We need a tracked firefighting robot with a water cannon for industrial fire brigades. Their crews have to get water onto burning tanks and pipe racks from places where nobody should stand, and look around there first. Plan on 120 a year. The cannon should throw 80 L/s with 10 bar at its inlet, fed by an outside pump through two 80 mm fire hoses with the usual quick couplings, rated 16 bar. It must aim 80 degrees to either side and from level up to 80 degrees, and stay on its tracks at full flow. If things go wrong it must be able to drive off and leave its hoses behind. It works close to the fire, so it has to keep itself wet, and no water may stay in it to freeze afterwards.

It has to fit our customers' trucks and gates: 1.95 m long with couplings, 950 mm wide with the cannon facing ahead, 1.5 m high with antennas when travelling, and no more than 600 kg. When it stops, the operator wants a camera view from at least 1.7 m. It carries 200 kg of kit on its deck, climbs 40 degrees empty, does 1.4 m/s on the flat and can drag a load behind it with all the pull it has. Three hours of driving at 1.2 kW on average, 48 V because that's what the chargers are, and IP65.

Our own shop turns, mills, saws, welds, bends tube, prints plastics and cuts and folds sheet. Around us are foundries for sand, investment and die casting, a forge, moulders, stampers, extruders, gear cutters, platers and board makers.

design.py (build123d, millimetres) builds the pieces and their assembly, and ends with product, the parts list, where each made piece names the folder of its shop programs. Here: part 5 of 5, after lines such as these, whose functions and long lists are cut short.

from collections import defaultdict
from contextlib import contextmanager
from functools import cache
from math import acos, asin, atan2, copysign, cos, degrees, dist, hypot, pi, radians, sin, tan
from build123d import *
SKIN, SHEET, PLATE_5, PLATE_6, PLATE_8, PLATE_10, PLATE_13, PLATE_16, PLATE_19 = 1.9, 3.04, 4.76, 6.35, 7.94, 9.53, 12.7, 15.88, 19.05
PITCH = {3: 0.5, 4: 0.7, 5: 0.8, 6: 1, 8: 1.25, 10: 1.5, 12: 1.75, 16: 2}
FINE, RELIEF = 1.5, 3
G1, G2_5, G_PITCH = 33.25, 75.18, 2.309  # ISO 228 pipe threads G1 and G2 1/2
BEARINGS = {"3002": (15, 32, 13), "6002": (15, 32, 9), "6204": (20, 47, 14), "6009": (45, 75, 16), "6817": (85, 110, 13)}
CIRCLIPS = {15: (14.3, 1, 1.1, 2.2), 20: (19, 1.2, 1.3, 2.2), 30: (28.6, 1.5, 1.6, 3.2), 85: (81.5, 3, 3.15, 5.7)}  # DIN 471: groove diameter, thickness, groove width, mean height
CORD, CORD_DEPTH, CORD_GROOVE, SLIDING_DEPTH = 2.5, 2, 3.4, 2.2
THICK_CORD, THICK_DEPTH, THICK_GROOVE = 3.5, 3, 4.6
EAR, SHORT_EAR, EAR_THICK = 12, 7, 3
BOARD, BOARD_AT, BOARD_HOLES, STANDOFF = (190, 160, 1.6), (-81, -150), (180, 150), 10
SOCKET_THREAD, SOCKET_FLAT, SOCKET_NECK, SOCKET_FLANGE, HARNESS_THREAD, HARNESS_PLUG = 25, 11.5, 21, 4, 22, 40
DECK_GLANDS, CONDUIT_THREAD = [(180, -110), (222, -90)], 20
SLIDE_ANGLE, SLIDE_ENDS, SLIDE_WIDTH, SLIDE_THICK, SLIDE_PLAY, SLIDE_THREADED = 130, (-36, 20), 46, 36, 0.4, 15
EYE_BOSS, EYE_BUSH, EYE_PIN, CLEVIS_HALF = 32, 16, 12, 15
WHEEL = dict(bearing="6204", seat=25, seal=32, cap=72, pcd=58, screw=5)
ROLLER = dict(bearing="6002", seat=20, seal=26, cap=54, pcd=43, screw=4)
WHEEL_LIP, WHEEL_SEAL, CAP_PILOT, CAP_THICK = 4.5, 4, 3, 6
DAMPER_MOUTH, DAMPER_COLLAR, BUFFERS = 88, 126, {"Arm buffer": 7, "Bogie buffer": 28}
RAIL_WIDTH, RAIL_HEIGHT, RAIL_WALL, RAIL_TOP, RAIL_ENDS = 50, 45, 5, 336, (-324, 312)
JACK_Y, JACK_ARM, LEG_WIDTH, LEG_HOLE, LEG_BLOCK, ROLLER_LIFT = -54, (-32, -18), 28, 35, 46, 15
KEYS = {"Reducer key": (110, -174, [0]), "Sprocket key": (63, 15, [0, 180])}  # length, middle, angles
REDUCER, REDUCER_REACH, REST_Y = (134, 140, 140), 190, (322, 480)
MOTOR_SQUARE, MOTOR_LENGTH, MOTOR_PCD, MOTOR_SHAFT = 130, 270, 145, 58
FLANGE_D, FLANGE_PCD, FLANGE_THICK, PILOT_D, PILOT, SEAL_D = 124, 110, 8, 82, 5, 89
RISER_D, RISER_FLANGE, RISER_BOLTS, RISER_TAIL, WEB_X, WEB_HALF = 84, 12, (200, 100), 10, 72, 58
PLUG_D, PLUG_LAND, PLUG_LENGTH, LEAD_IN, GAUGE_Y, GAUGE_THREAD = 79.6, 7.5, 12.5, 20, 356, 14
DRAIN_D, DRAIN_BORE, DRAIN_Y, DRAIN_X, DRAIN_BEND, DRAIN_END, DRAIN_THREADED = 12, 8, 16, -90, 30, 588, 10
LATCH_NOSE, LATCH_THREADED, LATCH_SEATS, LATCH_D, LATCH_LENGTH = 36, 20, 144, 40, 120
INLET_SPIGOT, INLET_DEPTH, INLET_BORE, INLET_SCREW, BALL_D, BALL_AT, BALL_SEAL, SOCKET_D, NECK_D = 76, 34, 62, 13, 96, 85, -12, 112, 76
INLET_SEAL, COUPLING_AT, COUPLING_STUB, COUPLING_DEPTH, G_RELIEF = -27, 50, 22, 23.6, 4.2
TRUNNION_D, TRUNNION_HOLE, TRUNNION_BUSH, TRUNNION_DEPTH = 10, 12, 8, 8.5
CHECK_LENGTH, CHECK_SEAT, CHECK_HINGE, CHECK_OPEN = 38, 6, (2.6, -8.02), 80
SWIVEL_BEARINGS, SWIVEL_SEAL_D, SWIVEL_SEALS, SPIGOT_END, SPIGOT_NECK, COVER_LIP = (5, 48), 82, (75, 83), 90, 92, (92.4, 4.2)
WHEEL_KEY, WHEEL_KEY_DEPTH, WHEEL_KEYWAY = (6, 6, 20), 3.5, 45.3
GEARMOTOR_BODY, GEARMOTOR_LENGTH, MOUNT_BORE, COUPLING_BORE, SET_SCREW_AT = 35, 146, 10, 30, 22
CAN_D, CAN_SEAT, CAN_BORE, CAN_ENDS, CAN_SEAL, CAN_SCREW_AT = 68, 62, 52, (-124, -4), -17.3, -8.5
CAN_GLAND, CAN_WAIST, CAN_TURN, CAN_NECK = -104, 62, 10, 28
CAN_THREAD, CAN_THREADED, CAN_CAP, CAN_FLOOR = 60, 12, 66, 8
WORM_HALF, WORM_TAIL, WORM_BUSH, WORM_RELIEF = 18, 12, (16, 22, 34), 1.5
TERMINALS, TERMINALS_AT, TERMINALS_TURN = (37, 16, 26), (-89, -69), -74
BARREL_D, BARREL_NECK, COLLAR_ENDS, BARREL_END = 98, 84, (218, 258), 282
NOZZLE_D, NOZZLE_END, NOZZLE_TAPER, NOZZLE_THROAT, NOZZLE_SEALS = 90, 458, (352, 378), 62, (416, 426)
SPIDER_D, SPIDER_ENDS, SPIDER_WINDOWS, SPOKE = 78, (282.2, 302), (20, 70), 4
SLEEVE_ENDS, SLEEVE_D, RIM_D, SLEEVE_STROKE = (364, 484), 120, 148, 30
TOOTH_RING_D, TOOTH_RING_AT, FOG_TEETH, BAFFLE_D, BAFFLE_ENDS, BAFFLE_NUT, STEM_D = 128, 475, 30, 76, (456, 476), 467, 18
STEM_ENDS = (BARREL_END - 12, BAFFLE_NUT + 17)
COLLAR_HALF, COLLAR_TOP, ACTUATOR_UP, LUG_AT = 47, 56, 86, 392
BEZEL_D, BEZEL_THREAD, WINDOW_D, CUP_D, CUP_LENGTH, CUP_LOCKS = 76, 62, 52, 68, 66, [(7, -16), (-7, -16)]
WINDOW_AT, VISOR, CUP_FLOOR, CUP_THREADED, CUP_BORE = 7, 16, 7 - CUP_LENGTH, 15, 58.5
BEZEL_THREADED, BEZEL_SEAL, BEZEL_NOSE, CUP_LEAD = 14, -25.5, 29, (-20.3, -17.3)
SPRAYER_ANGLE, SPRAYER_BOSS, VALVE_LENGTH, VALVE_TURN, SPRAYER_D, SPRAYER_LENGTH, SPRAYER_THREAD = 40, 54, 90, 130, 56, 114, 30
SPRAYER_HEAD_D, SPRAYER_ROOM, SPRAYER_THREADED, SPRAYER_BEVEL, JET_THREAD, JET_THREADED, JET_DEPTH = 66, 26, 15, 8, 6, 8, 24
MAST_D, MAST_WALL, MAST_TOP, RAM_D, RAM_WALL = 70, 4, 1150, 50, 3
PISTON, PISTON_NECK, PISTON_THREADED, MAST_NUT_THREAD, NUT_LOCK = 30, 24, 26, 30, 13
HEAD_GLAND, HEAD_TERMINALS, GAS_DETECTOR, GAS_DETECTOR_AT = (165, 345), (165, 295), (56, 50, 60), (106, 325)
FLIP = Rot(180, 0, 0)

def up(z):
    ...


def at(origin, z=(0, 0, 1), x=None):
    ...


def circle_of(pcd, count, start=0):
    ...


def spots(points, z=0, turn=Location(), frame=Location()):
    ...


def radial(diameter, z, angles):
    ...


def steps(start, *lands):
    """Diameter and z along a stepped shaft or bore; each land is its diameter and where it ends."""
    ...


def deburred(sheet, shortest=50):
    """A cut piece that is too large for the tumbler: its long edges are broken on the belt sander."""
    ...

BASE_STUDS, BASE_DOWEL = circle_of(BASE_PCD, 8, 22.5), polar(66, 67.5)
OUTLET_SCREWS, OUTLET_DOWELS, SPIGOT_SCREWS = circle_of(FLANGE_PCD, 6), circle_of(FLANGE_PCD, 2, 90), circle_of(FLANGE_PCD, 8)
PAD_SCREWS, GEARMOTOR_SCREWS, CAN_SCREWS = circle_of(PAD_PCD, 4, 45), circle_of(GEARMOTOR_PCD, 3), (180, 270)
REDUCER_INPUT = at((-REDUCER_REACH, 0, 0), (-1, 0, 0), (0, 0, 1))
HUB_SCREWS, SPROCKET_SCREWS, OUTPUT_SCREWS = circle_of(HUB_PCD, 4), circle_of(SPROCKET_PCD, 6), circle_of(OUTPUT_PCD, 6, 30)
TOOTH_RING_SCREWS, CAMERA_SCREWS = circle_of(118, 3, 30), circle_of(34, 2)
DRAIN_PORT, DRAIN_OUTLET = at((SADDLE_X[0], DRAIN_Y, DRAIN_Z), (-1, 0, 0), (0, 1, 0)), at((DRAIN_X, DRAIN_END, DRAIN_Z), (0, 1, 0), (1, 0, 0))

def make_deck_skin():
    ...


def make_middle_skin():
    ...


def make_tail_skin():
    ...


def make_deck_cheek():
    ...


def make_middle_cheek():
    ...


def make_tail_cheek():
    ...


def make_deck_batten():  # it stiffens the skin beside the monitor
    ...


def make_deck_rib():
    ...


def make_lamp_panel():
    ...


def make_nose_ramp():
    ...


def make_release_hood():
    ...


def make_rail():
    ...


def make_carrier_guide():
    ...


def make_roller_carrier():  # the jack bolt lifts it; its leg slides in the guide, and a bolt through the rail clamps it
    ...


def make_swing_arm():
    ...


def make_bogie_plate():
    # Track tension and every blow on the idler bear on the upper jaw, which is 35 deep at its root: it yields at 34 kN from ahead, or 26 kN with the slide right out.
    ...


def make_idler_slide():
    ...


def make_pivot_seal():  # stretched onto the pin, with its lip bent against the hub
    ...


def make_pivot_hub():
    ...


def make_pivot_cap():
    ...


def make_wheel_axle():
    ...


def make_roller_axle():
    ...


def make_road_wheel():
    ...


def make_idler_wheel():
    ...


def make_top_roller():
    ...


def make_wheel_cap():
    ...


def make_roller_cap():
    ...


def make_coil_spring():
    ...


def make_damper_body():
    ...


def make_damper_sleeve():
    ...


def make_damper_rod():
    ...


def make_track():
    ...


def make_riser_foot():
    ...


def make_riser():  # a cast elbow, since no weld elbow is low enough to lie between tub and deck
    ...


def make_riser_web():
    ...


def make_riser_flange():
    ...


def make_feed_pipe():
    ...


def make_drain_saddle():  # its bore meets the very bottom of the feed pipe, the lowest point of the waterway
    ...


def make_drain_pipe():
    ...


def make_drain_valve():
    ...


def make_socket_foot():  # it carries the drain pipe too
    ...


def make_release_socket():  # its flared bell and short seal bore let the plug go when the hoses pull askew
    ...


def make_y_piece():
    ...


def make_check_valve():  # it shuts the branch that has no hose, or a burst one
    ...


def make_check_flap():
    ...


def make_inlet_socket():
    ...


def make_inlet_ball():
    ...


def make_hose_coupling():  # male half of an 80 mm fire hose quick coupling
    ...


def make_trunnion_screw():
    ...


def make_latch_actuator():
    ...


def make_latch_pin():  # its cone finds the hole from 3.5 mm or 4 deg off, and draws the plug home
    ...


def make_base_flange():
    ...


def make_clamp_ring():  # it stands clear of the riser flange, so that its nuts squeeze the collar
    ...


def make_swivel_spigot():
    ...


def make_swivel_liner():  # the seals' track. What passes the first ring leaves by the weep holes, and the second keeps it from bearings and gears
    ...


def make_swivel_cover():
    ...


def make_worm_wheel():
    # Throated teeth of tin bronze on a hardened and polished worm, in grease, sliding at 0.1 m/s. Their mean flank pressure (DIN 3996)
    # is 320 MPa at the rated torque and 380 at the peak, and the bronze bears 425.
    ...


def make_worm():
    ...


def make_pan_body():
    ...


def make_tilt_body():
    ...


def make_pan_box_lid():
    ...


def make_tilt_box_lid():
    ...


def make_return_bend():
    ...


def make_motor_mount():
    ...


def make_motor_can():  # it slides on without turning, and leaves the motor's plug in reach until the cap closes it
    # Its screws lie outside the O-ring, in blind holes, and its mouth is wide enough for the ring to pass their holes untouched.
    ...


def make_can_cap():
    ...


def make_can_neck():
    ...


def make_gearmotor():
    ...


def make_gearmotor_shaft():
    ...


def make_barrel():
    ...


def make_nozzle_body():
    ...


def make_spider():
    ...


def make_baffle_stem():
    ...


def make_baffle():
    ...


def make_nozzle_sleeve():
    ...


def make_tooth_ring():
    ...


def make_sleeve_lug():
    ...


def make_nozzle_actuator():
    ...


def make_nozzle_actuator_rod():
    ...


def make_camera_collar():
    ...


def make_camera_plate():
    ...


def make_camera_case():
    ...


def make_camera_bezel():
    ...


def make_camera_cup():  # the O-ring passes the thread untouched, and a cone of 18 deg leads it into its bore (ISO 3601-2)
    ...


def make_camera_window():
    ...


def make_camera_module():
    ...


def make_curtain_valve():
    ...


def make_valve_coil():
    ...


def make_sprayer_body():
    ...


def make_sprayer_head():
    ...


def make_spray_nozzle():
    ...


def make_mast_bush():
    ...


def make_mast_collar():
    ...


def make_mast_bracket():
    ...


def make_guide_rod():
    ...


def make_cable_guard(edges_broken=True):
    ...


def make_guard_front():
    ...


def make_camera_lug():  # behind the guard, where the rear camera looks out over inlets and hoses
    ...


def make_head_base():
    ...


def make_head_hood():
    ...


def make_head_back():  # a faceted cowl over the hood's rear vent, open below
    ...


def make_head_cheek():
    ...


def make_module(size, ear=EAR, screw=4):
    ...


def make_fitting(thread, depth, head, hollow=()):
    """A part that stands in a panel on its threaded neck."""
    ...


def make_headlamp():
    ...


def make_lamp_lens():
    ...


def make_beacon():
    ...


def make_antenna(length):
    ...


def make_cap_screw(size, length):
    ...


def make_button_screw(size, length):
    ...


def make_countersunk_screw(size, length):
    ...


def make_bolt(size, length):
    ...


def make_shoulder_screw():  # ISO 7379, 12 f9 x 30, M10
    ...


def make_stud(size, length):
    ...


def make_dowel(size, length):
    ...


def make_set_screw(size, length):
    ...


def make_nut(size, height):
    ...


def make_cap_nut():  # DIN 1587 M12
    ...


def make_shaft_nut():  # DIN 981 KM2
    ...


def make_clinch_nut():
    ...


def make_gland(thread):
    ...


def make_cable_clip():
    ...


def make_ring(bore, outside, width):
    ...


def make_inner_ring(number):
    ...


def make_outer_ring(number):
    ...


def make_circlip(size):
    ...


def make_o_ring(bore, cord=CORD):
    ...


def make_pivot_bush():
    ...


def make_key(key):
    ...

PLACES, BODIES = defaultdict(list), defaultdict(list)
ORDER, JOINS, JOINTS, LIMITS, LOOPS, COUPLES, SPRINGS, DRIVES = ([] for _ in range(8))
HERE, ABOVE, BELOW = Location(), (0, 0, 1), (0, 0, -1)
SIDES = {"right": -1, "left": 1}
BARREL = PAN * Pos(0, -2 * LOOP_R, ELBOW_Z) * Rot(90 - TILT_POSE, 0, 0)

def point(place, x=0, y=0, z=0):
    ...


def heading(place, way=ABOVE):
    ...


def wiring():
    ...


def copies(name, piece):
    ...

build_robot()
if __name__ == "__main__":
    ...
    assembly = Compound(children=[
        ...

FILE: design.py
        *copies("Motor mount", make_motor_mount()),  # Motor mount
        *copies("Cap screw M3x10", make_cap_screw(3, 10)),  # Cap screw M3x10
        *copies("Set screw M5x6", make_set_screw(5, 6)),  # Set screw M5x6
        *copies("Cap screw M4x30", make_cap_screw(4, 30)),  # Cap screw M4x30
        *copies("Mast bush", make_mast_bush()),  # Mast bush
        *copies("Mast collar", make_mast_collar()),  # Mast collar
        *copies("Set screw M6x6", make_set_screw(6, 6)),  # Set screw M6x6
        *copies("Set screw M6x12", make_set_screw(6, 12)),  # Set screw M6x12
        *copies("Mast wiper", make_ring(RAM_D, RAM_D + 8, 5)),  # Mast wiper
        *copies("Riser foot", make_riser_foot()),  # Riser foot
        *copies("Riser web", make_riser_web()),  # Riser web

        *copies("Riser", make_riser()),  # Riser
        *copies("Feed pipe", make_feed_pipe()),  # Feed pipe
        *copies("Riser flange", make_riser_flange()),  # Riser flange
        *copies("Release socket", make_release_socket()),  # Release socket
        *copies("Socket foot", make_socket_foot()),  # Socket foot
        *copies("Drain saddle", make_drain_saddle()),  # Drain saddle
        *copies("Drain pipe", make_drain_pipe()),  # Drain pipe
        *copies("Drain valve", make_drain_valve()),  # Drain valve
        *copies("Bolt M10x25", make_bolt(10, 25)),  # Bolt M10x25
        *copies("Cap screw M8x16", make_cap_screw(8, 16)),  # Cap screw M8x16
        *copies("O-ring 79x3.5", make_o_ring(79, THICK_CORD)),  # O-ring 79x3.5
        *copies("Pressure transmitter", make_fitting(GAUGE_THREAD, 12, steps(0, (22, 50), (12, 60)))),  # Pressure transmitter
        *copies("Latch actuator", make_latch_actuator()),  # Latch actuator
        *copies("Latch pin", make_latch_pin()),  # Latch pin
        *copies("Deck skin", deburred(make_deck_skin())),  # Deck skin
        *copies("Deck cheek", deburred(make_deck_cheek())),  # Deck cheek
        *copies("Middle skin", deburred(make_middle_skin())),  # Middle skin
        *copies("Middle cheek", deburred(make_middle_cheek())),  # Middle cheek
        *copies("Deck batten", make_deck_batten()),  # Deck batten
        *copies("Tail skin", deburred(make_tail_skin())),  # Tail skin
        *copies("Tail cheek", deburred(make_tail_cheek())),  # Tail cheek
        *copies("Deck rib", make_deck_rib()),  # Deck rib
        *copies("Lamp panel", deburred(make_lamp_panel())),  # Lamp panel
        *copies("Weld nut M32", make_nut(32, 4)),  # Weld nut M32
        *copies("Weld nut M22", make_nut(22, 4)),  # Weld nut M22
        *copies("Weld nut M16", make_nut(16, 4)),  # Weld nut M16
        *copies("Nose ramp", make_nose_ramp()),  # Nose ramp
        *copies("Release hood", deburred(make_release_hood())),  # Release hood
        *copies("Clinch nut", make_clinch_nut()),  # Clinch nut
        *copies("Headlamp", make_headlamp()),  # Headlamp
        *copies("Lamp lens", make_lamp_lens()),  # Lamp lens
        *copies("Range sensor", make_fitting(22, 22, steps(0, (34, 6), (30, 20)), [(0, 14), (24, 14), (24, 20)])),  # Range sensor
        *copies("Microphone", make_fitting(16, 20, steps(0, (22, 5), (17, 14)), [(0, 10), (6, 10), (6, 14)])),  # Microphone
        *copies("Data antenna", make_antenna(896)),  # Data antenna
        *copies("Thin nut M16x1.5", make_nut(16, 8)),  # Thin nut M16x1.5
        *copies("Video antenna", make_antenna(760)),  # Video antenna
        *copies("Beacon", make_beacon()),  # Beacon
        *copies("Panel nut M22", make_nut(22, 4)),  # Panel nut M22
        *copies("Stop button", make_fitting(22, 22, steps(0, (29, 14), (40, 22)) + [(28, 28)])),  # Stop button
        *copies("Rear camera", make_fitting(22, 22, steps(0, (30, 22)), [(0, 20), (20, 20), (20, 22)])),  # Rear camera
        *copies("Isolator", make_fitting(22, 22, steps(0, (29, 10)))),  # Isolator
        *copies("Charge socket", make_fitting(22, 22, steps(0, (30, 16)))),  # Charge socket
        *copies("Panel nut M25", make_nut(25, 4)),  # Panel nut M25
        *copies("Button screw with thread lock M5x10", make_button_screw(5, 10)),  # Button screw with thread lock M5x10
        *copies("Bogie plate", make_bogie_plate()),  # Bogie plate
        *copies("Idler slide", make_idler_slide()),  # Idler slide
        *copies("Stud M12x110", make_stud(12, 110)),  # Stud M12x110
        *copies("Pivot seal", make_pivot_seal()),  # Pivot seal
        *copies("Wheel axle", make_wheel_axle()),  # Wheel axle
        *copies("Pivot hub", make_pivot_hub()),  # Pivot hub
        *copies("Pivot bush", make_pivot_bush()),  # Pivot bush
        *copies("Damper body", make_damper_body()),  # Damper body
        *copies("Damper sleeve", make_damper_sleeve()),  # Damper sleeve
        *copies("Coil spring", make_coil_spring()),  # Coil spring
        *copies("Damper rod", make_damper_rod()),  # Damper rod
        *copies("Bogie buffer", make_ring(11.6, 28, BUFFERS["Bogie buffer"])),  # Bogie buffer
        *copies("Shoulder screw", make_shoulder_screw()),  # Shoulder screw
        *copies("Eye bush", make_ring(EYE_PIN, EYE_BUSH, 18)),  # Eye bush
        *copies("Lock nut M10", make_nut(10, 11.4)),  # Lock nut M10
        *copies("Road wheel", make_road_wheel()),  # Road wheel
        *copies("Lip seal 25", make_ring(WHEEL["seat"], WHEEL["seal"], WHEEL_SEAL)),  # Lip seal 25
        *copies("Bearing 6204 inner ring", make_inner_ring("6204")),  # Bearing 6204 inner ring
        *copies("Bearing 6204 outer ring", make_outer_ring("6204")),  # Bearing 6204 outer ring
        *copies("Wheel cap", make_wheel_cap()),  # Wheel cap
        *copies("Button screw M5x12", make_button_screw(5, 12)),  # Button screw M5x12
        *copies("Idler wheel", make_idler_wheel()),  # Idler wheel
        *copies("Circlip 30", make_circlip(30)),  # Circlip 30
        *copies("Pivot cap", make_pivot_cap()),  # Pivot cap
        *copies("Cap screw M6x55", make_cap_screw(6, 55)),  # Cap screw M6x55
        *copies("Swing arm", make_swing_arm()),  # Swing arm
        *copies("Arm buffer", make_ring(11.6, 28, BUFFERS["Arm buffer"])),  # Arm buffer
        *copies("Rail", make_rail()),  # Rail
        *copies("Carrier guide", make_carrier_guide()),  # Carrier guide
        *copies("Carrier spacer", make_ring(10.5, 25, (RAIL_WIDTH - PLATE_19) / 2 - RAIL_WALL)),  # Carrier spacer
        *copies("Roller carrier", make_roller_carrier()),  # Roller carrier
        *copies("Roller axle", make_roller_axle()),  # Roller axle
        *copies("Thin nut M12", make_nut(12, 6)),  # Thin nut M12
        *copies("Thin nut M10", make_nut(10, 5)),  # Thin nut M10
        *copies("Bolt M10x50", make_bolt(10, 50)),  # Bolt M10x50
        *copies("Top roller", make_top_roller()),  # Top roller
        *copies("Lip seal 20", make_ring(ROLLER["seat"], ROLLER["seal"], WHEEL_SEAL)),  # Lip seal 20
        *copies("Roller cap", make_roller_cap()),  # Roller cap
        *copies("Nut M12", make_nut(12, 10.8)),  # Nut M12
        *copies("Bolt M10x70", make_bolt(10, 70)),  # Bolt M10x70
        *copies("Track", make_track()),  # Track
        *copies("Dowel 6x16", make_dowel(6, 16)),  # Dowel 6x16
        *copies("Dowel 8x24", make_dowel(8, 24)),  # Dowel 8x24
        *copies("Cap screw M8x12", make_cap_screw(8, 12)),  # Cap screw M8x12
        *copies("Stud M8x25", make_stud(8, 25)),  # Stud M8x25
        *copies("O-ring 83x2.5", make_o_ring(83, 2.5)),  # O-ring 83x2.5
        *copies("Pan body", make_pan_body()),  # Pan body
        *copies("Worm bush", make_ring(WORM_TAIL, WORM_BUSH[0], WORM_BUSH[2] - WORM_BUSH[1])),  # Worm bush
        *copies("Swivel spigot", make_swivel_spigot()),  # Swivel spigot
        *copies("Swivel liner", make_swivel_liner()),  # Swivel liner
        *copies("O-ring 77x2.5", make_o_ring(SWIVEL_SEAL_D - 2 * SLIDING_DEPTH)),  # O-ring 77x2.5
        *copies("O-ring 88x2.5", make_o_ring(COVER_LIP[0] - 2 * SLIDING_DEPTH)),  # O-ring 88x2.5
        *copies("Swivel cover", make_swivel_cover()),  # Swivel cover
        *copies("Bearing 6817 inner ring", make_inner_ring("6817")),  # Bearing 6817 inner ring
        *copies("Bearing 6817 outer ring", make_outer_ring("6817")),  # Bearing 6817 outer ring
        *copies("Worm wheel key", make_key(WHEEL_KEY)),  # Worm wheel key
        *copies("Worm wheel", make_worm_wheel()),  # Worm wheel
        *copies("Circlip 85", make_circlip(85)),  # Circlip 85
        *copies("O-ring 78x2.5", make_o_ring(78, 2.5)),  # O-ring 78x2.5
        *copies("Cap screw M5x16", make_cap_screw(5, 16)),  # Cap screw M5x16
        *copies("Worm", make_worm()),  # Worm
        *copies("Bearing 3002 inner ring", make_inner_ring("3002")),  # Bearing 3002 inner ring
        *copies("Bearing 3002 outer ring", make_outer_ring("3002")),  # Bearing 3002 outer ring
        *copies("Shaft nut", make_shaft_nut()),  # Shaft nut
        *copies("Gearmotor", make_gearmotor()),  # Gearmotor
        *copies("Gearmotor shaft", make_gearmotor_shaft()),  # Gearmotor shaft
        *copies("O-ring 58x2.5", make_o_ring(58, 2.5)),  # O-ring 58x2.5
        *copies("O-ring 57x2", make_o_ring(57, 2)),  # O-ring 57x2
        *copies("Motor can", make_motor_can()),  # Motor can
        *copies("Button screw with thread lock M4x8", make_button_screw(4, 8)),  # Button screw with thread lock M4x8
        *copies("Can neck", make_can_neck()),  # Can neck
        *copies("Can cap", make_can_cap()),  # Can cap
        *copies("Gland M16", make_gland(16)),  # Gland M16
        *copies("Pan box lid", make_pan_box_lid()),  # Pan box lid
        *copies("Countersunk screw M4x12", make_countersunk_screw(4, 12)),  # Countersunk screw M4x12
        *copies("Clamp ring", make_clamp_ring()),  # Clamp ring
        *copies("Base flange", make_base_flange()),  # Base flange
        *copies("Nut M8", make_nut(8, 6.8)),  # Nut M8
        *copies("Return bend", make_return_bend()),  # Return bend
        *copies("Cap screw M6x20", make_cap_screw(6, 20)),  # Cap screw M6x20
        *copies("Tilt body", make_tilt_body()),  # Tilt body
        *copies("Tilt box lid", make_tilt_box_lid()),  # Tilt box lid
        *copies("Terminal block", make_module(TERMINALS, SHORT_EAR, 3)),  # Terminal block
        *copies("Cap screw with nylon patch M3x8", make_cap_screw(3, 8)),  # Cap screw with nylon patch M3x8
        *copies("Stud M6x22", make_stud(6, 22)),  # Stud M6x22
        *copies("Gland M12", make_gland(12)),  # Gland M12
        *copies("Brass gland M12", make_gland(12)),  # Brass gland M12
        *copies("Nut M6", make_nut(6, 5.2)),  # Nut M6
        *copies("Curtain valve", make_curtain_valve()),  # Curtain valve
        *copies("Valve coil", make_valve_coil()),  # Valve coil
        *copies("Sprayer body", make_sprayer_body()),  # Sprayer body
        *copies("Sprayer head", make_sprayer_head()),  # Sprayer head
        *copies("Spray nozzle", make_spray_nozzle()),  # Spray nozzle
        *copies("Barrel", make_barrel()),  # Barrel
        *copies("Camera collar", make_camera_collar()),  # Camera collar
        *copies("Nozzle body", make_nozzle_body()),  # Nozzle body
        *copies("Baffle stem", make_baffle_stem()),  # Baffle stem
        *copies("Spider", make_spider()),  # Spider
        *copies("Cap nut M12", make_cap_nut()),  # Cap nut M12
        *copies("Lock nut M12", make_nut(12, 14.4)),  # Lock nut M12
        *copies("O-ring 85x2.5", make_o_ring(85, 2.5)),  # O-ring 85x2.5
        *copies("Nozzle sleeve", make_nozzle_sleeve()),  # Nozzle sleeve
        *copies("Tooth ring", make_tooth_ring()),  # Tooth ring
        *copies("Sleeve lug", make_sleeve_lug()),  # Sleeve lug
        *copies("Cap screw M4x45", make_cap_screw(4, 45)),  # Cap screw M4x45
        *copies("Baffle", make_baffle()),  # Baffle
        *copies("Nozzle actuator", make_nozzle_actuator()),  # Nozzle actuator
        *copies("Nozzle actuator rod", make_nozzle_actuator_rod()),  # Nozzle actuator rod
        *copies("Cap screw M5x12", make_cap_screw(5, 12)),  # Cap screw M5x12
        *copies("Camera case", make_camera_case()),  # Camera case
        *copies("Camera bezel", make_camera_bezel()),  # Camera bezel
        *copies("Camera window", make_camera_window()),  # Camera window
        *copies("O-ring 55x2", make_o_ring(55, 2)),  # O-ring 55x2
        *copies("Camera cup", make_camera_cup()),  # Camera cup
        *copies("Camera module", make_camera_module()),  # Camera module
        *copies("Cap screw M3x12", make_cap_screw(3, 12)),  # Cap screw M3x12
        *copies("Camera plate", make_camera_plate()),  # Camera plate
        *copies("Cable guard", make_cable_guard()),  # Cable guard
        *copies("Guard front", deburred(make_guard_front())),  # Guard front
        *copies("Camera lug", make_camera_lug()),  # Camera lug
        *copies("Cable clip", make_cable_clip()),  # Cable clip
        *copies("Button screw with thread lock M5x8", make_button_screw(5, 8)),  # Button screw with thread lock M5x8
        *copies("Mast bracket", make_mast_bracket()),  # Mast bracket
        *copies("Button screw with thread lock M4x10", make_button_screw(4, 10)),  # Button screw with thread lock M4x10
        *copies("Head base", make_head_base()),  # Head base
        *copies("Guide rod", make_guide_rod()),  # Guide rod
        *copies("Cap screw M5x20", make_cap_screw(5, 20)),  # Cap screw M5x20
        *copies("Gas detector", make_module(GAS_DETECTOR)),  # Gas detector
        *copies("Head hood", make_head_hood()),  # Head hood
        *copies("Head cheek", make_head_cheek()),  # Head cheek
        *copies("Head back", make_head_back()),  # Head back
        *copies("Temperature probe", make_fitting(12, 16, steps(0, (16, 7)), [(0, 5), (8, 5), (8, 7)])),  # Temperature probe
        *copies("Thin nut M12x1.5", make_nut(12, 6)),  # Thin nut M12x1.5
        *copies("Y piece", make_y_piece()),  # Y piece
        *copies("Check valve", make_check_valve()),  # Check valve
        *copies("Check flap", make_check_flap()),  # Check flap
        *copies("Inlet socket", make_inlet_socket()),  # Inlet socket
        *copies("O-ring 70x2.5", make_o_ring(70, 2.5)),  # O-ring 70x2.5
        *copies("O-ring 92x3.5", make_o_ring(92, THICK_CORD)),  # O-ring 92x3.5
        *copies("Inlet ball", make_inlet_ball()),  # Inlet ball
        *copies("Trunnion bush", make_ring(TRUNNION_D, TRUNNION_HOLE, TRUNNION_BUSH)),  # Trunnion bush
        *copies("Trunnion screw", make_trunnion_screw()),  # Trunnion screw
        *copies("Hose coupling", make_hose_coupling()),  # Hose coupling
        *copies("Coupling gasket", make_ring(INLET_BORE, G2_5 - 1, 2)),  # Coupling gasket
    ])

    RED, SILVER, BLACK, GREY = "#e8251c paint", "#cfc8be paint", "#17171a paint", "#303034 paint"
    S235, S355, DC01, C45, STAINLESS = "mild steel S235", "structural steel S355", "steel DC01", "steel C45", "stainless steel 304"
    ALU, ALU_SHEET, ALU_CAST = "aluminium 6061-T6", "aluminium 5052-H32", "aluminium A356"
    MADE = {
        (S235, SILVER): ["Belly plate", "Side plate", "Bogie doubler", "Bulkhead", "Top plate", "Floor boss", "Drive rest", "Battery hatch", "Drive hatch", "Belly frame", "Belly hatch", "Cradle"],
        (S355, SILVER): ["Hook lug"],
        (S355, BLACK): ["Pivot pin", "Bogie pin", "Rail post", "Tow hook", "Swing arm", "Bogie plate", "Roller carrier"],
        (S235, BLACK): ["Rail", "Carrier guide", "End plate", "Pivot hub", "Output housing", "Road wheel", "Idler wheel", "Top roller"],
        (C45, BLACK): ["Sprocket", "Sprocket hub"],
        (C45, "blackened steel"): ["Wheel axle", "Roller axle", "Idler slide"],
        (C45, "zinc steel"): ["Hook pin"],
        ("alloy steel 42CrMo4", "nickel"): ["Output shaft"],
        ("alloy steel 42CrMo4", "steel"): ["Worm"],
        ("spring steel", BLACK): ["Coil spring"],
        (DC01, RED): ["Deck skin", "Deck cheek", "Middle skin", "Middle cheek", "Tail skin", "Tail cheek", "Deck rib", "Lamp panel", "Nose ramp", "Release hood"],
        (S235, RED): ["Deck batten"],
        (DC01, GREY): ["Cable guard", "Guard front", "Camera lug"],
        (STAINLESS, "stainless steel"): ["Riser foot", "Riser", "Riser web", "Riser flange", "Feed pipe", "Socket foot", "Release socket", "Drain saddle", "Drain pipe", "Swivel spigot", "Spider", "Baffle stem", "Tooth ring", "Guide rod"],
        ("stainless steel 316", "stainless steel"): ["Swivel liner"],
        ("phosphor bronze", "bronze"): ["Worm wheel"],
        (ALU_CAST, RED): ["Pan body", "Tilt body", "Return bend", "Y piece"],
        (ALU, RED): ["Swivel cover", "Clamp ring"],
        (ALU_SHEET, RED): ["Pan box lid", "Tilt box lid"],
        (ALU, BLACK): ["Pivot cap", "Wheel cap", "Roller cap"],
        (ALU, "black anodised"): ["Base flange", "Motor mount", "Motor can", "Can cap", "Can neck", "Barrel", "Nozzle body", "Nozzle sleeve", "Baffle", "Sleeve lug", "Camera collar", "Camera cup", "Sprayer body", "Sprayer head", "Inlet socket", "Inlet ball"],
        (ALU, GREY): ["Camera case", "Mast foot", "Mast tube", "Mast collar", "Mast bracket", "Head base"],
        (ALU, "aluminium"): ["Camera bezel", "Mast ram", "Ram plug"],
        (ALU_SHEET, GREY): ["Camera plate", "Head hood", "Head cheek", "Head back"],
        (ALU_SHEET, "aluminium"): ["Tray", "Fuse shelf"],
        ("acetal (POM)", "black plastic"): ["Mast piston", "Mast bush"],
        ("FR4", "green"): ["Control board"],
    }
    STANDARDS = {"Cap screw": "ISO4762", "Button screw": "ISO7380", "Countersunk screw": "ISO10642", "Bolt": "ISO4017", "Stud": "ROD", "Set screw": "ISO4026", "Nut": "ISO4032", "Thin nut": "ISO4035", "Lock nut": "ISO7040", "Cap nut": "DIN1587", "O-ring": "ORING"}

    def male(d, pitch, z0, z1):
        return [{"male": True, "d": d, "pitch": pitch, "from": [0, 0, z0], "to": [0, 0, z1]}]

    def female(d, pitch, depth, places=(HERE,)):
        return [{"male": False, "d": d, "pitch": pitch, "from": point(p), "to": point(p, z=-depth)} for p in places]

    def bought(name, grams, finish, material="steel", **words):
        return {"bought": name, "grams": grams, "finish": finish, "material": material, **words}

    THREADS = {
        "Swivel spigot": female(6, PITCH[6], FLANGE_THICK, spots(SPIGOT_SCREWS, -1)),
        "Riser flange": female(8, PITCH[8], RISER_FLANGE, spots(BASE_STUDS)),
        "Roller carrier": female(10, PITCH[10], JACK_ARM[1] - JACK_ARM[0], [at((JACK_Y, JACK_ARM[1], 0), (0, 1, 0))]),
        "Drain pipe": [{"male": True, "d": DRAIN_D, "pitch": 1, "from": point(DRAIN_OUTLET, z=-DRAIN_THREADED - 3), "to": point(DRAIN_OUTLET)}],
        "Idler slide": female(12, PITCH[12], SLIDE_THREADED, [at((SLIDE_ENDS[0], 0, 0), (-1, 0, 0))]),
        "Baffle stem": male(12, PITCH[12], STEM_ENDS[0], SPIDER_ENDS[0] + 2) + male(12, PITCH[12], BAFFLE_NUT - 2, STEM_ENDS[1]),
        "Motor can": male(CAN_THREAD, FINE, CAN_ENDS[0] - CAN_THREADED, CAN_ENDS[0] - RELIEF) + female(16, FINE, 6, radial(CAN_WAIST, CAN_GLAND, [CAN_TURN])),
        "Can cap": female(CAN_THREAD, FINE, CAN_THREADED + RELIEF - 4, [up(CAN_ENDS[0] - 4)]),
        "Can neck": male(16, FINE, -8, -1.6) + female(16, FINE, 10, [up(CAN_NECK)]),
        "Barrel": male(BARREL_NECK, FINE, COLLAR_ENDS[1] - 4, BARREL_END),
        "Nozzle body": female(BARREL_NECK, FINE, 22, [up(COLLAR_ENDS[1]) * FLIP]),
        "Camera bezel": male(BEZEL_THREAD, FINE, -BEZEL_THREADED, -3),
        "Camera cup": female(BEZEL_THREAD, FINE, CUP_THREADED),
        "Sprayer body": male(SPRAYER_THREAD, FINE, SPRAYER_LENGTH + 3, SPRAYER_LENGTH + 11) + male(G1, G_PITCH, -15, -4.2),
        "Sprayer head": female(SPRAYER_THREAD, FINE, SPRAYER_THREADED, [FLIP]),
    }
    reducer = "bevel gearbox with planetary stage 30:1, size 140, hollow shaft 40, 600 N m"
    servo = "brushless servo motor 48 V 3 kW 3000 rpm 9.6 N m, 130 frame, with encoder and spring-applied brake 16 N m"
    gearmotor = "DC gear motor 24 V 60 W, 42 mm, 5.6 N m at 81 rpm, with multi-turn absolute encoder and suppression"
    lifter = "DC gear motor 24 V 60 W, 42 mm, 1.6 N m at 300 rpm, with multi-turn absolute encoder and suppression"
    damper = "oil damper for coil-over, 160 mm between eyes, 36 mm stroke"
    latch = "latch actuator 24 V 20 W 2500 N, 13 mm stroke, self-locking, with limit switches and potentiometer"
    check = "dual-plate check valve insert DN65, 16 bar, with spring and seal"
    pusher = "linear actuator 24 V 20 W 800 N, 30 mm stroke, self-locking, with limit switches and potentiometer"
    valve = "flameproof solenoid valve G1, 24 V 10 W, 16 bar"
    lamp = "LED headlamp 24 V 5 W, M32"
    lead = "lead screw Tr16x4 with machined end and bronze nut"
    BOUGHT = {
        "Track": bought("rubber track 150 x 72 x 41, flame-retardant, with steel cords and cores", 25000, "#55565a rubber", "rubber CR"),
        "Reducer case": bought(reducer, 16500, "grey paint", "cast iron", threads=female(8, PITCH[8], 18, [s for face in (up(REDUCER[0] / 2), FLIP * up(REDUCER[0] / 2)) for s in spots(OUTPUT_SCREWS, frame=face)] + spots(circle_of(MOTOR_PCD, 4, 45), frame=REDUCER_INPUT))),
        "Reducer output": bought(reducer, 2400, "steel"),
        "Reducer input": bought(reducer, 1100, "steel"),
        "Drive motor": bought(servo, 10500, "black paint", "aluminium"),
        "Drive rotor": bought(servo, 2270, "steel"),
        "Gearmotor": bought(gearmotor, 850, "steel", threads=female(3, PITCH[3], 8, spots(GEARMOTOR_SCREWS))),
        "Gearmotor shaft": bought(gearmotor, 24, "steel"),
        "Mast gearmotor": bought(lifter, 800, "steel", threads=female(3, PITCH[3], 8, spots(GEARMOTOR_SCREWS))),
        "Mast gearmotor shaft": bought(lifter, 24, "steel"),
        "Damper body": bought(damper, 380, BLACK),
        "Damper sleeve": bought("steel spacer sleeve 10.2 x 15 x 40", 30, "steel"),
        **{name: bought(f"polyurethane bump stop 28 x {height}, for a 12 mm rod", round(0.6 * height), "black rubber", "TPU") for name, height in BUFFERS.items()},
        "Damper rod": bought(damper, 190, "blackened steel"),
        "Latch actuator": bought(latch, 1000, "stainless steel", STAINLESS, threads=male(LATCH_NOSE, FINE, 0, -LATCH_THREADED)),
        "Check valve": bought(check, 240, "stainless steel", STAINLESS),
        "Drain valve": bought("automatic drain valve DN8, M12x1, 16 bar, spring-opened, shuts above 0.3 bar", 35, "stainless steel", STAINLESS, threads=female(DRAIN_D, 1, DRAIN_THREADED)),
        "Check flap": bought(check, 30, "stainless steel", STAINLESS),
        "Pressure transmitter": bought("pressure transmitter 0 to 25 bar, 12 V, RS-485, M14x1.5", 110, "stainless steel", STAINLESS, threads=male(GAUGE_THREAD, FINE, 0, -12)),
        "Spray nozzle": bought("full-cone spray nozzle 90 deg, 5 L/min at 10 bar, M6", 3, "stainless steel", STAINLESS, threads=male(JET_THREAD, PITCH[JET_THREAD], 0, -6)),
        "Latch pin": bought(latch, 240, "stainless steel", STAINLESS),
        "Nozzle actuator": bought(pusher, 620, BLACK, "aluminium"),
        "Nozzle actuator rod": bought(pusher, 90, "stainless steel", STAINLESS, threads=male(8, PITCH[8], LUG_AT, LUG_AT + 23)),
        "Lead screw": bought(lead, 950, "steel", threads=female(5, PITCH[5], 6, radial(20, SET_SCREW_AT, [0]))),
        "Lead nut": bought(lead, 95, "bronze", "phosphor bronze", threads=male(MAST_NUT_THREAD, FINE, 0, 22)),
        "Curtain valve": bought(valve, 1100, "stainless steel", STAINLESS, threads=male(G1, G_PITCH, 0, -12) + female(G1, G_PITCH, 18, [up(VALVE_LENGTH)]) + [{"male": True, "d": 12, "pitch": PITCH[12], "from": [98, 0, 48], "to": [107, 0, 48]}]),
        "Valve coil": bought(valve, 380, BLACK),
        "Hose coupling": bought("fire hose quick coupling 80 mm, male, with G2 1/2 inside thread, 1.6 MPa", 1300, BLACK, "aluminium", threads=female(G2_5, G_PITCH, COUPLING_DEPTH, [FLIP])),
        "Coupling gasket": bought("flat gasket 62 x 74 x 2", 2, "black rubber", "rubber EPDM"),
        "Trunnion screw": bought("socket screw M12x1.5 x 16 with ground dog point, A4-80", 28, "stainless steel", STAINLESS, threads=male(12, FINE, 0, -7.5)),
        "Trunnion bush": bought("wrapped plain bush 10 x 12 x 8, ISO 3547, PTFE-lined stainless steel, 140 MPa", 2, "stainless steel", "stainless steel 316"),
        "Battery": bought("LiFePO4 battery 48 V 80 Ah in a flameproof steel case with lifting points, with BMS protection and thermistor", 42000, "dark grey paint"),
        "Servo driver": bought("servo driver 48 V 75 A, 150 A peak, CAN, with brake output and chopper", 900, "aluminium", "aluminium"),
        "Contactor": bought("DC contactor 48 V 300 A with precharge, coil 24 V", 430, "black plastic", "PBT-GF30"),
        "Battery contactor": bought("DC contactor 48 V 300 A, coil 48 V with economiser and suppressor", 400, "black plastic", "PBT-GF30"),
        "Main fuse": bought("slow fuse 200 A 80 V in its holder", 120, "black plastic", "PBT-GF30"),
        **{name: bought(f"fuse {amps} A 80 V in its holder", 30, "black plastic", "PBT-GF30") for name, amps in (("Converter fuse", 15), ("Charge fuse", 25), ("Switch fuse", 2))},
        "Converter 24 V": bought("DC-DC converter 48 V to 24 V 20 A", 680, "aluminium", "aluminium"),
        "Converter 12 V": bought("DC-DC converter 48 V to 12 V 5 A", 180, "aluminium", "aluminium"),
        "Data radio": bought("serial data radio 12 V 2 W, 1000 m, with socket for an outside antenna", 150, "aluminium", "aluminium"),
        "Video radio": bought("video transmitter 12 V 8 W, three video channels and sound, with socket for an outside antenna", 160, "aluminium", "aluminium"),
        "Brake resistor": bought("brake resistor 1.2 ohm 300 W in an aluminium case", 750, "aluminium", "aluminium"),
        "Terminal block": bought("gel-filled spring terminal block, two decks, 20 poles of 3.5 mm, 6 A", 27, "grey plastic", "PA6"),
        "Gas detector": bought("four-gas detector 12 V 1 W, RS-485", 260, "black plastic", "PC"),
        "Camera module": bought("camera module 12 V 3 W with infrared ring", 110, "black plastic", "aluminium", threads=female(3, PITCH[3], 8, spots(CAMERA_SCREWS, turn=FLIP))),
        "Camera window": bought("toughened glass disc 52 x 6", 32, "clear", "glass"),
        "Headlamp": bought(lamp, 70, "dark grey paint", "aluminium", threads=male(32, FINE, 0, -26)),
        "Lamp lens": bought(lamp, 9, "white", "glass"),
        "Range sensor": bought("ultrasonic range sensor 12 V, M22", 70, "stainless steel", STAINLESS, threads=male(22, FINE, 0, -22)),
        "Microphone": bought("sealed microphone 12 V, M16", 35, "stainless steel", STAINLESS, threads=male(16, FINE, 0, -20)),
        "Temperature probe": bought("infrared temperature probe 12 V, M12", 25, "stainless steel", STAINLESS, threads=male(12, FINE, 0, -16)),
        "Beacon": bought("red LED beacon 24 V 2 W, M22", 90, "#b01030 plastic", "PC", threads=male(22, FINE, 0, -12)),
        "Stop button": bought("emergency stop button 22 mm, latching, 24 V", 70, "red plastic", "PC", threads=male(22, FINE, 0, -22)),
        "Isolator": bought("key switch 22 mm, 48 V, for the battery contactor's coil", 60, "stainless steel", STAINLESS, threads=male(22, FINE, 0, -22)),
        "Charge socket": bought("charging socket 48 V 20 A with cap, M22", 60, "stainless steel", STAINLESS, threads=male(22, FINE, 0, -22)),
        "Rear camera": bought("bullet camera 12 V 2 W, M22", 70, BLACK, "aluminium", threads=male(22, FINE, 0, -22)),
        "Data antenna": bought("whip antenna with loading coil on an angle mount, N connector 50 ohm", 260, "stainless steel", STAINLESS, threads=male(16, FINE, 0, -12)),
        "Video antenna": bought("short whip antenna with loading coil on an angle mount, N connector 50 ohm", 240, "stainless steel", STAINLESS, threads=male(16, FINE, 0, -12)),
        "Bulkhead socket": bought("sealed jam-nut bulkhead socket M25x1.5, rear mounting, IP67, keyed, with power, signal and coaxial crimp contacts", 70, "nickel", "brass", threads=male(SOCKET_THREAD, FINE, 0, SOCKET_NECK) + male(HARNESS_THREAD, FINE, SOCKET_NECK, SOCKET_NECK + 11)),
        "Harness plug": bought("keyed cable plug, IP67, moulded onto its leads", 30, "black plastic", "PA6", threads=female(HARNESS_THREAD, FINE, 13, [FLIP])),
        "Carrier spacer": bought("steel spacer 10.5 x 25 x 10.5", 33, "zinc steel"),
        "Shaft nut": bought("lock nut DIN 981 KM2, M15x1", 10, "steel", threads=female(15, 1, 5, [FLIP])),
        "Nut M12": {"bought": "ISO4032 M12", "finish": "blackened steel"},
        "Pivot seal": bought("V-ring VA-55", 6, "black rubber", "rubber NBR"),
        **{f"Lip seal {kind['seat']}": bought(f"lip seal {kind['seat']} x {kind['seal']} x {WHEEL_SEAL}", 2, "black rubber", "rubber NBR") for kind in (WHEEL, ROLLER)},
        "Standoff": bought("hexagon spacer M3 x 10, male and female", 2, "brass", "brass", threads=male(3, PITCH[3], 0, -4.5) + female(3, PITCH[3], 8, [up(STANDOFF)])),
        "Hook spring": bought("torsion spring, wire 2, 5 coils, 40 deg of preload", 12, "stainless steel", "stainless spring steel 301"),
        "Pivot bush": bought("flanged bronze bush 30 x 36 x 22 with graphite plugs, greased", 68, "bronze", "phosphor bronze"),
        "Eye bush": bought("bronze bush 12 x 16 x 18 with graphite plugs, greased", 13, "bronze", "phosphor bronze"),
        "Shoulder screw": bought("shoulder screw ISO 7379 12 x 30, M10, hardened stainless", 48, "stainless steel", "stainless steel 420", threads=male(10, PITCH[10], -2 * CLEVIS_HALF, -2 * CLEVIS_HALF - 16)),
        "Worm bush": bought("sintered bronze bush 12 x 16 x 12", 8, "bronze", "sintered bronze"),
        "Shaft seal": bought("double lip shaft seal 45 x 62 x 8", 22, "black rubber", "rubber NBR"),
        "Battery hatch seal": bought("O-ring cord 3 mm, spliced to a ring 1551 long", 12, "black rubber", "rubber EPDM"),
        "Drive hatch seal": bought("O-ring cord 3 mm, spliced to a ring 1991 long", 15, "black rubber", "rubber EPDM"),
        "Belly hatch seal": bought("O-ring cord 3 mm, spliced to a ring 1405 long", 11, "black rubber", "rubber EPDM"),
        "Cable clip": bought("P-clip for 9 mm cable, M5", 2, "black plastic", "PA6"),
        "Mast wiper": bought("rod wiper 50 x 58 x 5", 5, "black rubber", "rubber NBR"),
        **{name: bought(f"parallel key DIN 6885 A 12 x 8 x {length}", round(0.73 * length), "steel") for name, (length, *_) in KEYS.items()},
        "Worm wheel key": bought("parallel key DIN 6885 A 6 x 6 x 20", 5, "steel"),
        "Bore circlip": bought("circlip DIN 472 75 x 2.5", 19, "blackened steel", "spring steel", flexible=True),
        "Dowel 6x16": {"bought": "ISO2338 6x16"},
        "Dowel 8x24": bought("hardened dowel pin ISO 8734 8 x 24, stainless", 9, "stainless steel", "stainless steel 420"),
        "Clinch nut": {"bought": "CLINCH M5"},
        "Gland M12": {"bought": "GLAND M12", "finish": "nickel"},
        "Brass gland M12": {"bought": "GLAND M12", "finish": "brass"},
        "Gland M16": {"bought": "GLAND M16", "finish": "nickel"},
        "Gland M20": bought("flameproof cable gland M20x1.5 for 6.5 to 14 mm, 27 across flats, with conduit end", 70, "nickel", STAINLESS, threads=male(CONDUIT_THREAD, FINE, 0, -8)),
        **{f"Panel nut M{d}": bought(f"panel nut M{d}x1.5", d // 4, "stainless steel", STAINLESS, threads=female(d, FINE, 4, [FLIP])) for d in (20, 22, 25)},
        **{f"Weld nut M{d}": bought(f"plain steel thin nut M{d}x1.5", d // 4, RED, S235, threads=female(d, FINE, 4, [FLIP])) for d in (16, 22, 32)},
        **{f"Circlip {d}": {"bought": f"circlip DIN 471 {d} x {clip[1]}", "finish": "blackened steel", "material": "spring steel", "flexible": True} for d, clip in CIRCLIPS.items()},
        **{f"Bearing {n} {ring} ring": bought("{}ball bearing {}-2RS {} x {} x {}".format("double-row angular contact " * (n == "3002"), n, *BEARINGS[n]), round(share * grams), "steel")
           for n, grams in (("3002", 45), ("6002", 30), ("6204", 106), ("6009", 245), ("6817", 265)) for ring, share in (("inner", 0.3), ("outer", 0.7))},
    }

    product = {
        "name": "Tracked firefighting robot with water cannon",
        "yearly": 120,
        "pieces": {
            **{name: {"folder": name.lower().replace(" ", "_"), "material": material, "finish": finish, **({"threads": THREADS[name]} if name in THREADS else {})} for (material, finish), names in MADE.items() for name in names},
            **{name: {"bought": f"{STANDARDS[kind]} {size}", **({"finish": "black rubber", "material": "rubber EPDM"} if kind == "O-ring" else {"finish": "stainless steel"})} for name in PLACES for kind, _, size in [name.replace(" with thread lock", "").replace(" with nylon patch", "").rpartition(" ")] if kind in STANDARDS},
            **BOUGHT,
        },
        "bodies": dict(BODIES),
        "joins": JOINS,
        "joints": JOINTS,
        "stops": LIMITS,
        "loops": LOOPS,
        "couples": COUPLES,
        "springs": SPRINGS,
        "drives": DRIVES,

        "tools": [{"on": "Baffle-1", "at": point(BARREL, z=BAFFLE_ENDS[1]), "payload_kg": 0}],  # the nozzle carries only its jet; the payload of 200 kg rides on the deck
        "rolls": {"along": [0, -1, 0], "wheels": []},  # it runs on its two tracks and steers by their speeds; no wheel touches the floor
        # Rails: 48 V 150 A (300 A for seconds) from the battery, through the 200 A main fuse, the battery contactor and the drives' contactor, on 35 mm2 leads; 16 mm2 to each servo driver.
        # The key switch lies between the 2 A fuse and the battery contactor's coil: with the key out, all behind the fuse shelf is dead. The charge socket (20 A, 4 mm2) has the 25 A fuse.
        # 24 V 20 A and 12 V 5 A from the converters, which are fed from the battery contactor through the 15 A fuse. On the board, logic, outputs, each H-bridge and each encoder have
        # a fuse of their own, and each 12 V branch that leaves the tub a short-proof regulator; the 12 V converter feeds only the radios.
        # Track motors (48 V, 75 A, 150 A peak): a servo driver each, three orange cores of 16 mm2; brake and encoder: a 5 and a 6 mm cable to that driver; CAN from J10 and J11.
        # Pan, tilt and mast (24 V, 2.5 A, 3.5 A peak): H-bridges at J2, J3 and J5, each with an RS-485 line of its own to its encoder, which counts whole turns and keeps the zero set at the works.
        # Nozzle (0.8 A) and its potentiometer: J4. Both hose latches (1.7 A) and their potentiometers: J6. Curtain valve, and 12 V for the aiming camera: J8. Headlamps and beacon: J9.
        # J2, J3, J4, J8 and the camera's coaxial core reach the tilt box by the two conduits, as 20 nets on its 20 poles, with 7 mm leads from there.
        # Stop button: J14, in series with the contactor's coil at J7 and the coil of the relay that feeds the H-bridges; brakes close and worms and screws hold. Tilt stops in category 1:
        # a gate blocks lowering at once, and its own relay drops 6 s later, when the barrel has had its 4 s to park.
        # 12 V and an RS-485 line each: range sensor at J15; gas detector, temperature probe and head camera at J16, by the mast's cable; pressure transmitter at J18. Rear camera: J19. Data radio: J13.
        # The cameras' video and the sound of the microphone (12 V from J15) go by coaxial cores to the video radio.
        "cables": wiring(),
        "order": ORDER,
        "show": [
            {"move": {"roll": 930, "left sprocket": 360, "right sprocket": 360}, "light": True, "seconds": 1.5},
            {"move": {"mast": 500, "pan": 60, "tilt": 25}, "seconds": 1.5},
            {"move": {"pan": -45, "tilt": -10, "nozzle sleeve": SLEEVE_STROKE}, "seconds": 2},
            {"move": {"pan": 0, "tilt": 0, "mast": 0, "nozzle sleeve": 0}, "seconds": 1.5},
        ],
        "carries": [{"on": ["Tow hook-1"], "newtons": 3700, "way": [0, 1, 0]}, {"on": ["Deck skin-1"], "newtons": 1960}],
        "spec": {
            "grams": 520000,
            "volts": 48, "watts": 1200, "ip": 65, "run_hours": 3,  # mean power while it drives
            "loads": [{"on": "Barrel-1", "newtons": 3600, "way": heading(BARREL, BELOW)}, {"in": "Return bend-1", "bar": 16}],  # recoil of 80 L/s, and the couplings' rating
            "flows": [{"of": "water", "bar": 10, "in": point(place, z=165), "out": point(BARREL, 22, 0, NOZZLE_END - 8), "open": {f"{hand} flap {k}": CHECK_OPEN for k in (1, 2)}, "bore": 18}
                      for hand, place in zip(SIDES, PLACES["Hose coupling"])],
        },
    }
